Our dynamics laboratory studies magnetorheological elastomer, a rubber that stiffens in a magnetic field. We need a tunable vibration absorber based on it: a small unit that bolts to a vibrating metal host of about 1 kg and whose natural frequency we can raise by turning up a current. Without current it must still work as an ordinary absorber.

We will build the units for our own experiments, measure them, and compare rubber batches. Each unit must therefore repeat well, and its tuning must not depend on whether the host is steel or aluminium. It runs indoors, dry, at 20 to 25 °C. Vibration is along one axis, at 100 to 250 Hz, and not by shocks.

For bench tests our rod, with an M4 thread and a lock nut, pushes and pulls the moving mass along that axis. A spanner must reach the nut.

We have a general university workshop with machining, sheet-metal work, printing, moulding, bonding and electrical benches, and the usual stockists and subcontractors.

| Item | Target or limit |
|---|---|
| Units a year | 3 |
| Host face | flat; eight No. 10-32 tapped holes, equally spaced on a 50.8 mm circle; socket screws with 7.9 mm heads |
| Size without leads | 70 mm across, 42 mm high in any position |
| Mass | 300 g in all; 100 to 150 g moving |
| Natural frequency | 125 Hz or less unpowered; 140 Hz or more powered |
| Stroke | ±1 mm |
| Test force, field on | 122 N each way |
| Supply | 8.7 V, 0.7 A, 6.1 W at most; keyed two-pole plug, 2.5 mm pitch |
| Duty on the host | continuous with raised stiffness; full current for 10 minutes from cold |
| Hottest point inside | 90 °C |

## Design

## What stiffness the frequencies demand

I aim for 123 g of moving mass, near the middle of the window. From k = (2πf)²m, 125 Hz allows at most 76 N/mm unpowered, and 140 Hz needs at least 95 N/mm powered. I aim for 61 N/mm, doubling to 122 N/mm. The 122 N test force is then exactly 1 mm of stroke with the field on.

## Making the rubber both spring and magnetic gap

The rubber must be soft along the axis, stiff sideways, and thin where the flux crosses it.

| Layout | At the brief's limits | Verdict |
|---|---|---|
| Flat pads above and below the mass, squeezed | A bonded 30 mm disc must be about 12 mm thick to be soft enough; two put 24 mm of rubber in the flux path and take over half the height | Rejected |
| One tubular pad in shear | Soft enough, but guides at one place, and the flux must return across an open gap | Rejected |
| Two tubular pads in shear, one round each end of a steel bobbin | 6 mm of rubber in the flux path; pole centres 22.9 mm apart resist tilt | Chosen |

The coil sits between the bobbin's poles. Flux runs along the core, out through one pad, down a steel cylinder and back through the other pad. A coil round the same bobbin, fixed in the cylinder, would avoid flexing leads. But it would have to pass over the poles, so its 4.9 mm build and a 2.5 mm steel wall would push the cylinder to at least 45 mm, over the screws. On the bobbin, its 35 g is useful moving mass.

## Pad wall: 3 mm

The compound is 35% carbonyl iron, 30% silicone rubber and 35% silicone oil by volume, with a shear modulus of 0.12 MPa. The pads cover 9.4 mm of pole length in all: 2π × 0.12 × 9.4 / ln(18.29/15.29) = 40 N/mm. The overhangs beside the coil shear too, and I estimate 61 N/mm in all, to be tested. Scaling that at the same outside diameter and mass:

| Wall | Unpowered | Doubled stiffness | Shear at 1 mm |
|---|---|---|---|
| 2 mm | 139 Hz, too high | 197 Hz | 50% |
| 3 mm | 112 Hz | 158 Hz | 33% |
| 4 mm | 95 Hz | 135 Hz, too low | 25% |

## Coil and flux from 8.7 V

28 AWG wire in 14 layers of 45 turns holds the 625 turns. At 0.7 A that is 437.5 ampere-turns. The mean turn is 24.1 mm across, so the wire is 47 m long and has 10.1 Ω cold, 12.4 Ω at 80 °C: 8.7 V still drives 0.7 A. One gauge finer has 26% more resistance per metre, about 15 Ω at 80 °C even in a slimmer coil, and falls below 0.6 A.

With a pad permeability of 3, the ideal field is 4π×10⁻⁷ × 3 × 437.5 / 0.0061 = 0.27 T. I expect about 0.23 T after losses, and doubled stiffness above 0.5 A; both need testing. The 19 mm core, bored 9.5 mm, has 213 mm² and should run near 1.1 T with fringing. The cylinder's thinnest wall has 309 mm². The bore also trims the moving mass by 10 g.

## Keeping the host out of the circuit

A steel base would add about 68 g, use up the mass limit, and draw flux into the host. Aluminium would cool better, but needs its well, spigot and vent machined. I choose printed ABS and accept the poorer heat path. Flux bound for a steel host can pass between cylinder and host through steel screws, but must cross 5.1 mm under the bobbin, against 3 mm of pad that counts as 1 mm of air.

The screw heads leave a 42.9 mm circle for the cylinder, which is 41.7 mm across. The heads reach 58.7 mm and the flange is 61.0 mm.

The bobbin hangs 2.0 mm above the base's well, so 1.0 mm remains at full stroke. With a test rod closing the bobbin's thread, sealed air there would be a spring: 1.4 × 0.10 MPa × (732 mm²)² / 3,300 mm³ is over 20 N/mm, a third of the pads' stiffness. A 4 mm hole and a groove under the flange vent it.

## Bonds that cannot be wiped off

Adhesive spread beforehand would be scraped away as the pads slide in. Narrow lands centre each pad dry, and a shoulder in the cylinder stops it. A 0.25 mm waist outside and a relief at the pole are then filled by needle. The adhesive is iron-filled silicone without oil, so it adds little magnetic gap. The inner bonds have 730 mm² and see 122/730 = 0.17 MPa.

## Pieces at three units a year

| Piece | Material | Process and what it asks |
|---|---|---|
| Cylinder, bobbin | free-cutting steel 11SMnPb30, bare | turned from bar; round features, cut in two chuckings |
| Pads | silicone with iron and oil | cast cold in split moulds round a mandrel; no shrinkage allowance |
| Bottom frame, cap | ABS | printed on a flat face; bolt and rod holes drilled to size |
| Coil | enamelled copper wire | wound on the taped bobbin |
| Tape, sleeves, leads, plug | bought | fitted by hand |

## Leads from a moving coil

Two 1.3 mm leads are soldered to the coil midway between the pads, sleeved and taped down. They curve round the coil for slack, then rise through a channel in the upper pad's outside, where adhesive grips them. They end in a keyed 3 A plug.

## Assembly and service

1. Tape the groove, wind the coil, splice, sleeve and wrap.
2. Push the lower pad dry into the cylinder. Stand both on a printed setting plug and lower the bobbin onto it.
3. Bed the leads in the upper pad's channel and push that pad in.
4. Fill and cure the upper bonds unpowered.
5. Turn over, remove the plug, and fill the lower bonds.
6. Inspect the bonds, glue on the cap and the frame, and crimp the electrical plug.

The pads are not replaceable without cutting them out.

## Check against the brief

| Target | Verdict |
|---|---|
| 3 a year | Met: the special tools are two simple pad moulds and a printed setting plug |
| Host face | Fit met: eight 5.1 mm holes on 50.8 mm; heads clear the cylinder by 0.6 mm, or 0.3 mm with the play of screws and spigot on one side. Creep of the warm ABS under the heads, and the tightening torque it allows, are not worked out yet |
| Size | Met: 61.0 mm across; 36.8 mm high, 37.8 mm at the top of the stroke |
| Mass | Met by calculation: about 235 g, 123 g moving |
| Frequency | To be tested: 112 and 158 Hz; a tenth of scatter in modulus gives 106 to 118 and 150 to 166 Hz. How closely units of one batch agree, and how well they calm the 1 kg host with and without current, must be measured too |
| Stroke ±1 mm | Clearance met: 2.0 − 1.0 = 1.0 mm under the bobbin; pad life to be tested |
| Test rod and spanner | Met: M4 thread in the bobbin; the cap holds the nut 1.3 mm above the cylinder's rim, 0.3 mm at the bottom of the stroke |
| 122 N, field on | To be tested: the inner bonds and the rubber beside them decide; the frame's glued face sees 0.5 MPa, and the cap about 9 MPa under the nut |
| Supply and plug | Met with the supply's current limit at 0.7 A: hot, 12.4 Ω × 0.7 A = 8.7 V, 6.1 W; cold, 8.7 V alone would drive 0.86 A |
| Continuous duty | To be tested: a 6.2 V limit settles at 0.52 A and 3.2 W; at an estimated 14 K/W the coil reaches about 70 °C in a 25 °C room |
| Hottest point, 90 °C | Missed until a thermal cut-out guards the coil: 8.7 V left on takes it past 100 °C |
| Full current, 10 minutes | To be tested: I estimate 15 minutes to 80 °C |
| Steel or aluminium host | To be tested on both |

The weak spots stay open. There is no hard stop within the stroke, and 122 N without current would move the bobbin about 2 mm, and with a soft batch onto the frame: stops just beyond the stroke must be added each way. The leads flex in service, and their fatigue life must be worked out and tested. There is no thermal cut-out, so the supply's voltage limit protects the coil; 8.7 V left on takes it past 100 °C. Standing on an insulator, the unit runs hotter than on its host and can pass 90 °C. Before release, both cases need a self-resetting thermal cut-out in the coil's circuit. The 6.2 V limit makes room for it: at 7.1 V the coil would settle at about 80 °C, and a cut-out's usual scatter of 5 K either way would fill the whole gap to 90 °C; from 70 °C the gap is 20 K. The cut-out's type, place and opening temperature have yet to be worked out. On the coil, 1 mm of stroke at 158 Hz shakes it at 100 g, which can make a bimetal contact chatter; on the cylinder it would be cooler than the coil, by an amount that changes with the current. Tests must show that it stays closed in continuous duty, with the stiffness still raised, and for 10 minutes at full current, yet opens before any point inside reaches 90 °C. The model still lacks the cut-out, and its service limit is still 7.1 V, which must come down to 6.2 V.

design.py (build123d, millimetres) builds the pieces and their assembly, and ends with product, the parts list, where each made piece names the folder of its shop programs. Its other words: bodies: what moves as one, the first standing still; joins: how the copies of a body hold; joints: a tree, each at 0 in the pose drawn; holds_by: the pair that keeps a setting, or hand, or load; springs: their two ends; cables: drawn only; order: each copy with the way it comes from, and how far; show: about six seconds of the product at work; in_place: wound, tied or threaded where it sits; yearly: how many are made in a year; spec: the ratings, loads, sizes and flows of such a product; drives: what moves each axis.

FILE: design.py
"""Tunable vibration absorber: a wound steel bobbin hangs in a steel cylinder on two magnetorheological elastomer (MRE) pads."""
from math import cos, hypot, radians, sin, tan

from build123d import *


INCH = 25.4

# MRE compound: shares by volume. It cures for 4 h at room temperature, without a field and without shrinking.
PAD_MIX = {"carbonyl iron powder": 0.35, "addition-cure silicone rubber": 0.30, "silicone oil 1000 cSt": 0.35}
PAD_MODULUS = 0.12  # MPa in shear, unpowered; a coupon of each batch lies within a tenth of it
BOND_MIX = {"carbonyl iron powder": 0.35, "addition-cure silicone rubber": 0.65}  # the pads' adhesive: oil-free, 0.3 MPa in shear modulus, and as permeable as they

# MRE pads
PAD_D = 1.44 * INCH
PAD_H = 0.45 * INCH
PAD_WALL = 3.0
PAD_BORE = PAD_D - 2 * PAD_WALL
PAD_ROUND = 0.8  # at the end that faces out of the cylinder
PAD_LEAD_IN = 0.3  # at the end that goes in first
PAD_PROUD = 0.05 * INCH  # the upper pad stands this far above its pole
PAD_LIFT = 0.03 * INCH  # the lower pad clears the frame's spigot, over which it sinks 0.3 at full stroke
LAND_PLAY = 0.05  # on the diameter, where narrow lands centre each pad in the bore and on its pole; they give if it is cast large
BOND_DEPTH = 0.25  # the waist outside and the relief round the pole, which hold the adhesive; the waist is even
BOND_RAMP = 0.5
OUTER_LAND = 1.3  # at each end of the waist
INNER_LAND = 0.9  # on the pole's inner edge: keeps the adhesive off the coil
FILL_NOTCHES, FILL_NOTCH_D, FILL_NOTCH_H = 4, 1.0, 2.5  # let the needle into the waist and the air out
CHANNEL_W = 3.0  # way for both leads, along the outside of the upper pad
CHANNEL_DEPTH = 1.5
CHANNEL_SLANT = 0.8  # it is this much deeper at its foot, so that the leads pass the cylinder's shoulder

# Outer cylinder
CYLINDER_D = 1.64 * INCH
CYLINDER_H = 1.25 * INCH
CYLINDER_BORE = PAD_D + LAND_PLAY
CYLINDER_CHAMFER = 0.3
SHOULDER_BORE = 35.0  # between the pads' seats; each pad stops on it
SHOULDER_CHAMFER = 0.15

# Bobbin
POLE_D = PAD_BORE - LAND_PLAY
POLE_H = 0.2 * INCH
GROOVE_H = 0.7 * INCH
BOBBIN_H = 2 * POLE_H + GROOVE_H
BOBBIN_SUNK = 0.1 * INCH  # upper pole below the cylinder's rim
CORE_D = 19.0  # gives the coil its room and its resistance; 1.1 T at full current
CORE_BORE, CORE_BORE_H, CORE_POINT = 9.5, 17.0, 140  # drilled from below: brings the moving mass to 123 g
CAP_SEAT_D, CAP_SEAT_H = 11.0, 0.1 * INCH  # centres the cap
ROD_THREAD, ROD_PITCH = 4.0, 0.7  # ISO 261 M4 through the steel, for a test rod
BOBBIN_CHAMFER = 0.3

# Bottom frame
FLANGE_D = 2.4 * INCH
FLANGE_H = 0.15 * INCH
BOLT_CIRCLE = 2.0 * INCH
BOLT_HOLES = 8
BOLT_HOLE_D = 5.1  # the 0.201 in clearance drill for No. 10-32 UNF socket screws
PRINT_PLAY = 0.35  # on the diameter of printed pilots; the epoxy fills it
SPIGOT_D = CYLINDER_BORE - PRINT_PLAY  # pilots the cylinder
SPIGOT_H = 0.05 * INCH
SPIGOT_WALL = 1.2
WELL_D = 31.0  # floor of the well under the bobbin
WELL_DEPTH = 0.03 * INCH  # leaves 2 mm under the bobbin
VENT_W, VENT_DEPTH, VENT_ANGLE = 4.0, 0.04 * INCH, 112.5  # hole in the well, and groove under the flange to its rear edge
PRINT_CHAMFER = 0.3

# Cap
CAP_D = 0.9 * INCH
CAP_H = 0.15 * INCH
CAP_STEM_D = CAP_SEAT_D - PRINT_PLAY  # glued in the bobbin
CAP_STEM_H = 0.08 * INCH
ROD_HOLE_D = 4.2  # passes the M4 test rod, whose lock nut bears on the cap

# Winding: 625 turns of 28 AWG, 47 m, 10.1 ohm cold. Layers of 45 turns leave 1.8 mm of the groove's width
# for slack and for the inner end's way out along a cheek
TAPE = 0.1  # two turns of polyimide tape
WIRE_D = 0.35
COIL_LAYERS = 14
COIL_BUILD = COIL_LAYERS * WIRE_D  # with no layer nested, the wrapped coil passes the pads' bore by 0.7 a side
COIL_BORE = CORE_D + 2 * TAPE
COIL_D = COIL_BORE + 2 * COIL_BUILD
COIL_H = GROOVE_H - 2 * TAPE

# Leads, and their splices on the coil; angles round the axis count from the channel
LEAD_D = 1.3
LEAD_ANGLE = 21  # of the channel, from +X
LEAD_R = (PAD_D - CHANNEL_DEPTH) / 2  # at the channel's top
LEAD_SIDE = 0.7  # each lead from the channel's middle
SLEEVE_D = 2.0  # as shrunk
SLEEVE_BORE = 1.4
SLEEVE_ARC = 30
SPLICE_ANGLE = 90  # middle of each sleeve
SPLICE_R = (COIL_D + SLEEVE_D) / 2
SPLICE_UP = 1.0  # above the coil's middle, so as to lie midway between the pads
SPLICE_LAP = 10  # lead and wire end overlap by this angle, 2.8 mm, and are soldered; the solder is left out
TAIL_BEND, TAIL_TURN = 1.3, 100  # radius and angle by which each wire end leaves the winding
TUNNEL_ARC = SLEEVE_ARC + 14  # the wrap's hump over each splice
SLACK_R, SLACK_ANGLE, SLACK_SAG = 16.3, 19, 1.4  # low point of each lead's free length between the pads
# Each lead above the pad: places as (outward, sideways, height), and its heading there
LEAD_RISE = {
    1: [((19.8, 0.5, 43), (0.55, 0, 1)), ((34, 0.6, 52.5), (1, 0, 0))],
    -1: [((21.3, -1.1, 43.4), (0.7, 0, 1)), ((34.5, -1.2, 51), (1, 0, 0))],
}
LEAD_FALL_R, LEAD_FALL_TOP, LEAD_FALL_FOOT = 47.5, 35, 10  # the loop comes down to the bench

# Plug: JST XH housing XHP-2 with two crimp contacts
PLUG_L, PLUG_W, PLUG_H = 7.75, 5.7, 4.1
PLUG_PITCH = 2.5
PLUG_LIP_L, PLUG_LIP_W = 0.8, 7.3
PLUG_KEY_L, PLUG_KEY_W, PLUG_KEY_H = 5.0, 0.6, 0.7
PLUG_POCKET, PLUG_POCKET_L, PLUG_PIN = 1.8, 2.5, 0.9
PLUG_R = 57.0  # where it lies on the bench

# Heights in the assembly
BOBBIN_TOP = FLANGE_H + CYLINDER_H - BOBBIN_SUNK
BOBBIN_Z = BOBBIN_TOP - BOBBIN_H
COIL_Z = BOBBIN_Z + BOBBIN_H / 2
SPLICE_Z = COIL_Z + SPLICE_UP
LOWER_PAD_Z = BOBBIN_Z + PAD_LIFT
LOWER_PAD_TOP = LOWER_PAD_Z + PAD_H
UPPER_PAD_TOP = BOBBIN_TOP + PAD_PROUD
UPPER_PAD_Z = UPPER_PAD_TOP - PAD_H
LOWER_SEAT_H = LOWER_PAD_TOP - FLANGE_H  # from the cylinder's foot to its shoulder
UPPER_SEAT_H = FLANGE_H + CYLINDER_H - UPPER_PAD_Z  # from its rim

STROKE = 1.0
ON_BASE = (Align.CENTER, Align.CENTER, Align.MIN)


def make_bottom_frame():
    """Printed flange with a spigot ring for the cylinder and a vented well under the bobbin. Underside at z = 0."""
    with BuildPart() as frame:
        with BuildSketch(Plane.XZ) as section:
            land, floor = FLANGE_H + SPIGOT_H, FLANGE_H - WELL_DEPTH
            Polygon((0, 0), (FLANGE_D / 2, 0), (FLANGE_D / 2, FLANGE_H), (SPIGOT_D / 2, FLANGE_H), (SPIGOT_D / 2, land),
                    (SPIGOT_D / 2 - SPIGOT_WALL, land), (WELL_D / 2, floor), (0, floor), align=None)
            rim = section.vertices().group_by(Axis.X)[-1]
            lead_in = section.vertices().group_by(Axis.Y)[-1].sort_by(Axis.X)[-1]
            chamfer([*rim, lead_in], PRINT_CHAMFER)
        revolve(axis=Axis.Z)
        with PolarLocations(BOLT_CIRCLE / 2, BOLT_HOLES):
            Hole(BOLT_HOLE_D / 2)
        Hole(VENT_W / 2)
        Box(FLANGE_D, VENT_W, VENT_DEPTH, rotation=(0, 0, VENT_ANGLE), align=(Align.MIN, Align.CENTER, Align.MIN), mode=Mode.SUBTRACT)
    return frame.part


def make_outer_cylinder():
    """Steel tube that returns the flux, with a seat for a pad bored from each end. Lower end at z = 0."""
    with BuildPart() as cylinder:
        with BuildSketch():
            Circle(CYLINDER_D / 2)
            Circle(CYLINDER_BORE / 2, mode=Mode.SUBTRACT)
        extrude(amount=CYLINDER_H)
        chamfer(cylinder.edges().filter_by(GeomType.CIRCLE), CYLINDER_CHAMFER)
        with BuildSketch(Plane.XY.offset(LOWER_SEAT_H)):
            Circle(CYLINDER_BORE / 2)
            Circle(SHOULDER_BORE / 2, mode=Mode.SUBTRACT)
        extrude(amount=CYLINDER_H - UPPER_SEAT_H - LOWER_SEAT_H)
        chamfer(cylinder.edges().filter_by(GeomType.CIRCLE).group_by(SortBy.RADIUS)[0], SHOULDER_CHAMFER)
    return cylinder.part


def make_bobbin():
    """Steel spool with a pole at each end: the absorber's mass. Lower pole's face at z = 0."""
    with BuildPart() as bobbin:
        Cylinder(POLE_D / 2, BOBBIN_H, align=ON_BASE)
        with BuildSketch(Plane.XY.offset(POLE_H)):
            Circle(POLE_D)
            Circle(CORE_D / 2, mode=Mode.SUBTRACT)
        extrude(amount=GROOVE_H, mode=Mode.SUBTRACT)
        with Locations((0, 0, BOBBIN_H)):
            CounterBoreHole(ROD_THREAD / 2, CAP_SEAT_D / 2, CAP_SEAT_H)
        Cylinder(CORE_BORE / 2, CORE_BORE_H, align=ON_BASE, mode=Mode.SUBTRACT)
        with Locations((0, 0, CORE_BORE_H)):
            Cone(CORE_BORE / 2, 0, CORE_BORE / 2 / tan(radians(CORE_POINT / 2)), align=ON_BASE, mode=Mode.SUBTRACT)
        circles = bobbin.edges().filter_by(GeomType.CIRCLE)
        ends, by_size = circles.group_by(Axis.Z), circles.group_by(SortBy.RADIUS)
        chamfer({*by_size[-1], *ends[0], *ends[-1], by_size[0].sort_by(Axis.Z)[-1]}, BOBBIN_CHAMFER)
    return bobbin.part


def pad_tube(overhang):
    """Cast MRE tube that reaches past its pole by overhang, beside the coil. The end that stops on the shoulder is at z = 0."""
    outside, inside = PAD_D / 2, PAD_BORE / 2
    waist, relief, dam = outside - BOND_DEPTH, inside + BOND_DEPTH, overhang + INNER_LAND
    with BuildPart() as pad:
        with BuildSketch(Plane.XZ) as section:
            Polygon((inside, 0), (outside, 0), (outside, OUTER_LAND), (waist, OUTER_LAND + BOND_RAMP),
                    (waist, PAD_H - OUTER_LAND - BOND_RAMP), (outside, PAD_H - OUTER_LAND), (outside, PAD_H),
                    (relief, PAD_H), (relief, dam + BOND_DEPTH), (inside, dam), align=None)
            chamfer(section.vertices().group_by(Axis.Y)[0], PAD_LEAD_IN)
            fillet(section.vertices().group_by(Axis.Y)[-1], PAD_ROUND)
        revolve(axis=Axis.Z)
        with BuildSketch(Plane.XY.offset(PAD_H)):
            with PolarLocations(outside, FILL_NOTCHES, start_angle=180 / FILL_NOTCHES):
                Circle(FILL_NOTCH_D / 2)
        extrude(amount=-FILL_NOTCH_H, mode=Mode.SUBTRACT)
    return pad.part


def make_lower_pad():
    """Goes in from the cylinder's foot, round end down."""
    return pad_tube(PAD_H + PAD_LIFT - POLE_H)


def make_upper_pad():
    """Goes in from the rim, round end up. The leads' channel is toward +X."""
    with BuildPart() as pad:
        add(pad_tube(PAD_H - PAD_PROUD - POLE_H))
        with BuildSketch(Plane.XY.offset(PAD_H)):
            with Locations((PAD_D / 2 - CHANNEL_DEPTH, 0)):
                RectangleRounded(2 * PAD_WALL, CHANNEL_W, LEAD_D / 2, align=(Align.MIN, Align.CENTER))
        extrude(amount=hypot(PAD_H, CHANNEL_SLANT), dir=Vector(-CHANNEL_SLANT, 0, -PAD_H).normalized(), mode=Mode.SUBTRACT)
    return pad.part


def make_cap():
    """Printed spacer between the bobbin and a test rod's nut. The face that sits on the bobbin is at z = 0."""
    with BuildPart() as cap:
        Cylinder(CAP_D / 2, CAP_H, align=ON_BASE)
        with BuildSketch():
            Circle(CAP_STEM_D / 2)
        extrude(amount=-CAP_STEM_H)
        ends = cap.edges().filter_by(GeomType.CIRCLE).group_by(Axis.Z)
        chamfer(ends[0] + ends[-1], PRINT_CHAMFER)
        Hole(ROD_HOLE_D / 2)
    return cap.part


def make_groove_liner():
    """Tape on the core and on both cheeks of the groove. Its middle is at z = 0."""
    with BuildPart() as liner:
        with BuildSketch(Plane.XZ):
            with Locations((CORE_D / 2, 0)):
                Rectangle(TAPE + COIL_BUILD, GROOVE_H, align=(Align.MIN, Align.CENTER))
            with Locations((COIL_BORE / 2, 0)):
                Rectangle(COIL_BUILD, COIL_H, align=(Align.MIN, Align.CENTER), mode=Mode.SUBTRACT)
        revolve(axis=Axis.Z)
    return liner.part


def radial_plane(angle):
    """The plane through the axis at that angle from +X: x runs outward, y upward."""
    return Plane.XZ.rotated((0, 0, angle))


def make_coil():
    """The winding as a ring, with both wire ends led out to the splices. Its middle is at z = 0."""
    with BuildPart() as coil:
        Cylinder(COIL_D / 2, COIL_H)
        Hole(COIL_BORE / 2)
        for side in (1, -1):
            with BuildLine(Plane.XY.offset(SPLICE_UP)) as tail:
                in_sleeve = CenterArc((0, 0), SPLICE_R, side * SPLICE_ANGLE, side * SLEEVE_ARC / 2)
                JernArc(in_sleeve @ 1, in_sleeve % 1, TAIL_BEND, side * TAIL_TURN)
            with BuildSketch(radial_plane(side * SPLICE_ANGLE)):
                with Locations((SPLICE_R, SPLICE_UP)):
                    Circle(WIRE_D / 2)
            sweep(path=tail.wire())
    return coil.part


def make_splice_sleeve():
    """Heat-shrink tube, curved to lie on the winding, with its middle on +X."""
    with BuildPart() as sleeve:
        with BuildSketch(radial_plane(-SLEEVE_ARC / 2)):
            with Locations((SPLICE_R, 0)):
                Circle(SLEEVE_D / 2)
                Circle(SLEEVE_BORE / 2, mode=Mode.SUBTRACT)
        revolve(axis=Axis.Z, revolution_arc=SLEEVE_ARC)
    return sleeve.part


def make_coil_wrap():
    """Tape round the winding; it rises over each splice and holds it down. Its middle is at z = 0."""
    with BuildPart() as wrap:
        Cylinder(COIL_D / 2 + TAPE, COIL_H)
        for grow, mode in ((TAPE, Mode.ADD), (0, Mode.SUBTRACT)):
            for side in (1, -1):
                with BuildSketch(radial_plane(side * SPLICE_ANGLE - TUNNEL_ARC / 2)):
                    with Locations((COIL_D / 2, SPLICE_UP)):
                        SlotOverall(2 * (SLEEVE_D + grow), SLEEVE_D + 2 * grow)
                revolve(axis=Axis.Z, revolution_arc=TUNNEL_ARC, mode=mode)
        Hole(COIL_D / 2)
    return wrap.part


def make_plug():
    """Keyed two-pole plug, lying on z = 0. The leads enter at x = 0, the mating face is toward +X."""
    from_rear = (Align.MIN, Align.CENTER, Align.MIN)
    with BuildPart() as plug:
        Box(PLUG_L, PLUG_W, PLUG_H, align=from_rear)
        Box(PLUG_LIP_L, PLUG_LIP_W, PLUG_H, align=from_rear)
        with Locations((PLUG_L - PLUG_KEY_L, 0, PLUG_H)), GridLocations(0, PLUG_PITCH + PLUG_KEY_W, 1, 2):
            Box(PLUG_KEY_L, PLUG_KEY_W, PLUG_KEY_H, align=from_rear)
        for x, size, way in ((0, PLUG_POCKET, 1), (PLUG_L, PLUG_PIN, -1)):
            with BuildSketch(Plane.YZ.offset(x)):
                with Locations((0, PLUG_H / 2)), GridLocations(PLUG_PITCH, 0, 2, 1):
                    Rectangle(size, size)
            extrude(amount=way * PLUG_POCKET_L, mode=Mode.SUBTRACT)
    return plug.part


def turned(x, y, z, angle=0):
    """A point or direction given with the channel on +X, turned on by angle, in the product's frame."""
    a = radians(LEAD_ANGLE + angle)
    return [x * cos(a) - y * sin(a), x * sin(a) + y * cos(a), z]


def lead(side):
    """One lead: from its splice, slack round the coil, up the pad's channel and over to the plug."""
    round_coil = [
        ("bobbin", SPLICE_R, SPLICE_Z, SPLICE_ANGLE + SPLICE_LAP),
        ("bobbin", SPLICE_R, SPLICE_Z, SPLICE_ANGLE - TUNNEL_ARC / 2),
        ("frame", SLACK_R, SPLICE_Z - SLACK_SAG, SLACK_ANGLE),
    ]
    way = [
        *[[body, turned(r, 0, z, side * angle), turned(0, -side, 0, side * angle)] for body, r, z, angle in round_coil],
        ["frame", turned(LEAD_R - CHANNEL_SLANT, side * LEAD_SIDE, UPPER_PAD_Z + LEAD_D / 2), [0, 0, 1]],
        ["frame", turned(LEAD_R, side * LEAD_SIDE, UPPER_PAD_TOP), [0, 0, 1]],
        *[["frame", turned(*at), turned(*heading)] for at, heading in LEAD_RISE[side]],
        ["frame", turned(LEAD_FALL_R, side * LEAD_SIDE, LEAD_FALL_TOP), [0, 0, -1]],
        ["frame", turned(LEAD_FALL_R, side * LEAD_SIDE, LEAD_FALL_FOOT), [0, 0, -1]],
        ["frame", turned(PLUG_R, side * PLUG_PITCH / 2, PLUG_H / 2), turned(1, 0, 0)],
        ["frame", turned(PLUG_R + PLUG_POCKET_L, side * PLUG_PITCH / 2, PLUG_H / 2), turned(1, 0, 0)],
    ]
    return {"d": LEAD_D, "finish": "black plastic", "through": way}


if __name__ == "__main__":
    sleeve = make_splice_sleeve()
    assembly = Compound(children=[
        Location((0, 0, 0)) * make_bottom_frame(),  # Bottom frame-1
        Location((0, 0, FLANGE_H)) * make_outer_cylinder(),  # Outer cylinder-1
        Location((0, 0, LOWER_PAD_TOP), (180, 0, 0)) * make_lower_pad(),  # Lower pad-1
        Location((0, 0, UPPER_PAD_Z), (0, 0, LEAD_ANGLE)) * make_upper_pad(),  # Upper pad-1
        Location((0, 0, BOBBIN_Z)) * make_bobbin(),  # Bobbin-1
        Location((0, 0, BOBBIN_TOP)) * make_cap(),  # Cap-1
        Location((0, 0, COIL_Z)) * make_groove_liner(),  # Groove liner-1
        Location((0, 0, COIL_Z), (0, 0, LEAD_ANGLE)) * make_coil(),  # Coil-1
        Location((0, 0, COIL_Z), (0, 0, LEAD_ANGLE)) * make_coil_wrap(),  # Coil wrap-1
        *[Location((0, 0, SPLICE_Z), (0, 0, LEAD_ANGLE + side * SPLICE_ANGLE)) * sleeve for side in (1, -1)],  # Splice sleeve
        Location(turned(PLUG_R, 0, 0), (0, 0, LEAD_ANGLE)) * make_plug(),  # Plug-1
    ])

product = {
    "name": "Tunable magnetorheological elastomer vibration absorber",
    "yearly": 3,
    "pieces": {
        "Bottom frame": {"folder": "bottom_frame", "material": "ABS", "finish": "#d9d6c3 plastic"},
        # Both steel pieces are 12L14, whose European grade is 11SMnPb30; they stay bare for the adhesive.
        "Outer cylinder": {"folder": "outer_cylinder", "material": "free-cutting steel 11SMnPb30", "finish": "#777574 steel"},
        "Bobbin": {"folder": "bobbin", "material": "free-cutting steel 11SMnPb30", "finish": "#505153 steel",
                   "threads": [{"male": False, "d": ROD_THREAD, "pitch": ROD_PITCH,
                                "from": [0, 0, BOBBIN_H - CAP_SEAT_H], "to": [0, 0, CORE_BORE_H + 1]}]},
        "Lower pad": {"folder": "lower_pad", "material": "silicone", "finish": "#363836 rubber"},
        "Upper pad": {"folder": "upper_pad", "material": "silicone", "finish": "#363836 rubber"},
        "Cap": {"folder": "cap", "material": "ABS", "finish": "#e2e0d2 plastic"},
        "Groove liner": {"bought": "self-adhesive polyimide tape 0.05 x 28", "material": "polyimide", "finish": "#b8741a plastic", "grams": 0.3},
        "Coil": {"bought": "enamelled copper magnet wire 28 AWG, wound to a coil of 625 turns, 8.7 V 0.7 A 6.1 W", "material": "copper", "finish": "copper", "grams": 35},
        "Coil wrap": {"bought": "self-adhesive polyimide tape 0.05 x 17.5", "material": "polyimide", "finish": "#b8741a plastic", "grams": 0.3},
        "Splice sleeve": {"bought": "heat-shrink tube 2.4/1.2 x 8", "material": "polyolefin", "finish": "black plastic", "grams": 0.02},
        # The two crimp contacts inside the housing are left out
        "Plug": {"bought": "keyed plug JST XHP-2 with crimp contacts, 2 pins, 3 A", "material": "PA6", "finish": "white plastic", "grams": 0.3},
    },
    "bodies": {
        "frame": ["Bottom frame-1", "Outer cylinder-1", "Lower pad-1", "Upper pad-1", "Plug-1"],
        "bobbin": ["Bobbin-1", "Cap-1", "Groove liner-1", "Coil-1", "Coil wrap-1", "Splice sleeve-1", "Splice sleeve-2"],
    },
    # The pads are bonded inside and outside with BOND_MIX on abraded and primed steel, in lines 0.28 thick. The inner ones, 730 mm2,
    # bear 0.01 MPa in service and 0.17 at the rated load. The printed pieces are glued with toughened epoxy; the tapes are self-adhesive.
    "joins": [
        ["Outer cylinder-1", "Bottom frame-1", "glue"],
        ["Lower pad-1", "Outer cylinder-1", "glue"],
        ["Upper pad-1", "Outer cylinder-1", "glue"],
        ["Lower pad-1", "Bobbin-1", "glue"],
        ["Upper pad-1", "Bobbin-1", "glue"],
        ["Cap-1", "Bobbin-1", "glue"],
        ["Groove liner-1", "Bobbin-1", "glue"],
        ["Coil-1", "Groove liner-1", "linked"],
        ["Coil wrap-1", "Coil-1", "glue"],
        ["Splice sleeve-1", "Coil wrap-1", "glue"],  # both sleeves are shrunk on their splices and taped down
        ["Splice sleeve-2", "Coil wrap-1", "glue"],
    ],
    "joints": [
        {"name": "stroke", "type": "slide", "on": "frame", "moves": "bobbin", "at": [0, 0, COIL_Z], "axis": [0, 0, 1],
         "range": [-STROKE, STROKE], "holds_by": "load"},
    ],
    # The axis is passive: the host's vibration moves the bobbin, and the coil stiffens the pads; its own axial pull is under 2 N.
    "drives": [],
    # At PAD_MODULUS both pads, with their overhangs and bond lines, give 61 N/mm within 4, and twice as much above 0.5 A (0.23 T at 0.7 A),
    # so 123 g tunes from 112 to 158 Hz. They shear from bore to outside, without preload, and are listed end to end
    "springs": [
        {"copy": "Lower pad-1", "from": ["frame", [0, 0, LOWER_PAD_TOP]], "to": ["bobbin", [0, 0, LOWER_PAD_Z]]},
        {"copy": "Upper pad-1", "from": ["frame", [0, 0, UPPER_PAD_Z]], "to": ["bobbin", [0, 0, UPPER_PAD_TOP]]},
    ],
    # One rail: a separate bench supply with current and voltage limits, 0 to 0.7 A (8.7 V, 6.1 W at most), with a 1 A fuse and a flyback diode.
    # Plug pin 1 > first lead (24 AWG) > soldered splice > coil, 437.5 ampere-turns > soldered splice > second lead > pin 2.
    # The pad's adhesive grips both leads in their channel. There is no motor, brake, encoder, sensor or stop button:
    # without current the unit is a passive absorber.
    # Heat leaves through the pads and the cylinder, 14 K/W when bolted to the host. In service the voltage limit is 7.1 V: the cold coil
    # takes 0.7 A, and its rising resistance brings that down to 0.57 A, which keeps the stiffness doubled without end, with the coil
    # at 79 C, the cap at 71 and the flange at 61 (room 23). The 8.7 V limit is for test runs: it holds 0.7 A for 15 minutes from cold.
    "cables": [lead(1), lead(-1)],
    "order": [
        {"group": "wound bobbin", "steps": [
            {"put": ["Bobbin-1"]},
            {"put": ["Groove liner-1"], "in_place": "wound"},
            {"put": ["Coil-1"], "in_place": "wound"},
            {"put": ["Splice sleeve-1", "Splice sleeve-2"], "in_place": "threaded"},  # slid along the leads over the soldered splices
            {"put": ["Coil wrap-1"], "in_place": "wound"},
        ]},
        # The primed pieces go together dry, each pad from its own end and onto the shoulder, so that no adhesive is wiped.
        {"group": "body", "steps": [
            {"put": ["Outer cylinder-1"]},
            # The cylinder is then stood on the setting plug, which keeps this pad on its shoulder and has a seat for the bobbin.
            {"put": ["Lower pad-1"], "from": [0, 0, -1], "travel": 15},
            {"put": ["@wound bobbin"], "from": [0, 0, 1], "travel": 35},
            # The leads are bedded in this pad's channel and clock it. A needle fills its waist until adhesive shows at every notch,
            # and its relief up to the pole's face. After the cure, unpowered, the body is turned over, the setting plug lifted off,
            # and the lower pad filled likewise. The frame goes on only when these bonds have been checked.
            {"put": ["Upper pad-1"], "from": [0, 0, 1], "travel": 15},
            {"put": ["Cap-1"], "from": [0, 0, 1], "travel": 10},
        ]},
        {"put": ["Bottom frame-1"]},
        {"put": ["@body"], "from": [0, 0, 1], "travel": 10},
        {"put": ["Plug-1"], "from": [0, 0, 1], "travel": 10},  # the crimped leads snap into it
    ],
    "show": [
        *[{"move": {"stroke": way * STROKE}, "seconds": 0.5} for way in (1, -1) * 4],
        *[{"move": {"stroke": way * STROKE / 2}, "seconds": 0.35} for way in (1, -1) * 3],
        {"move": {"stroke": 0}, "seconds": 0.2},
    ],
    "spec": {
        "grams": 235,
        "volts": 8.7,
        "watts": 6.1,
        "hot": {"Coil-1": 80},
        "mates": [["Bottom frame-1", f"PCD {BOLT_CIRCLE:g}"], ["Bobbin-1", "M4"]],
        # The whole stroke on the powered pads: a test rod pushes by its nut and pulls by its thread.
        "loads": [{"on": "Cap-1", "newtons": 122, "way": [0, 0, -1]}, {"on": "Bobbin-1", "newtons": 122, "way": [0, 0, 1]}],
    },
}
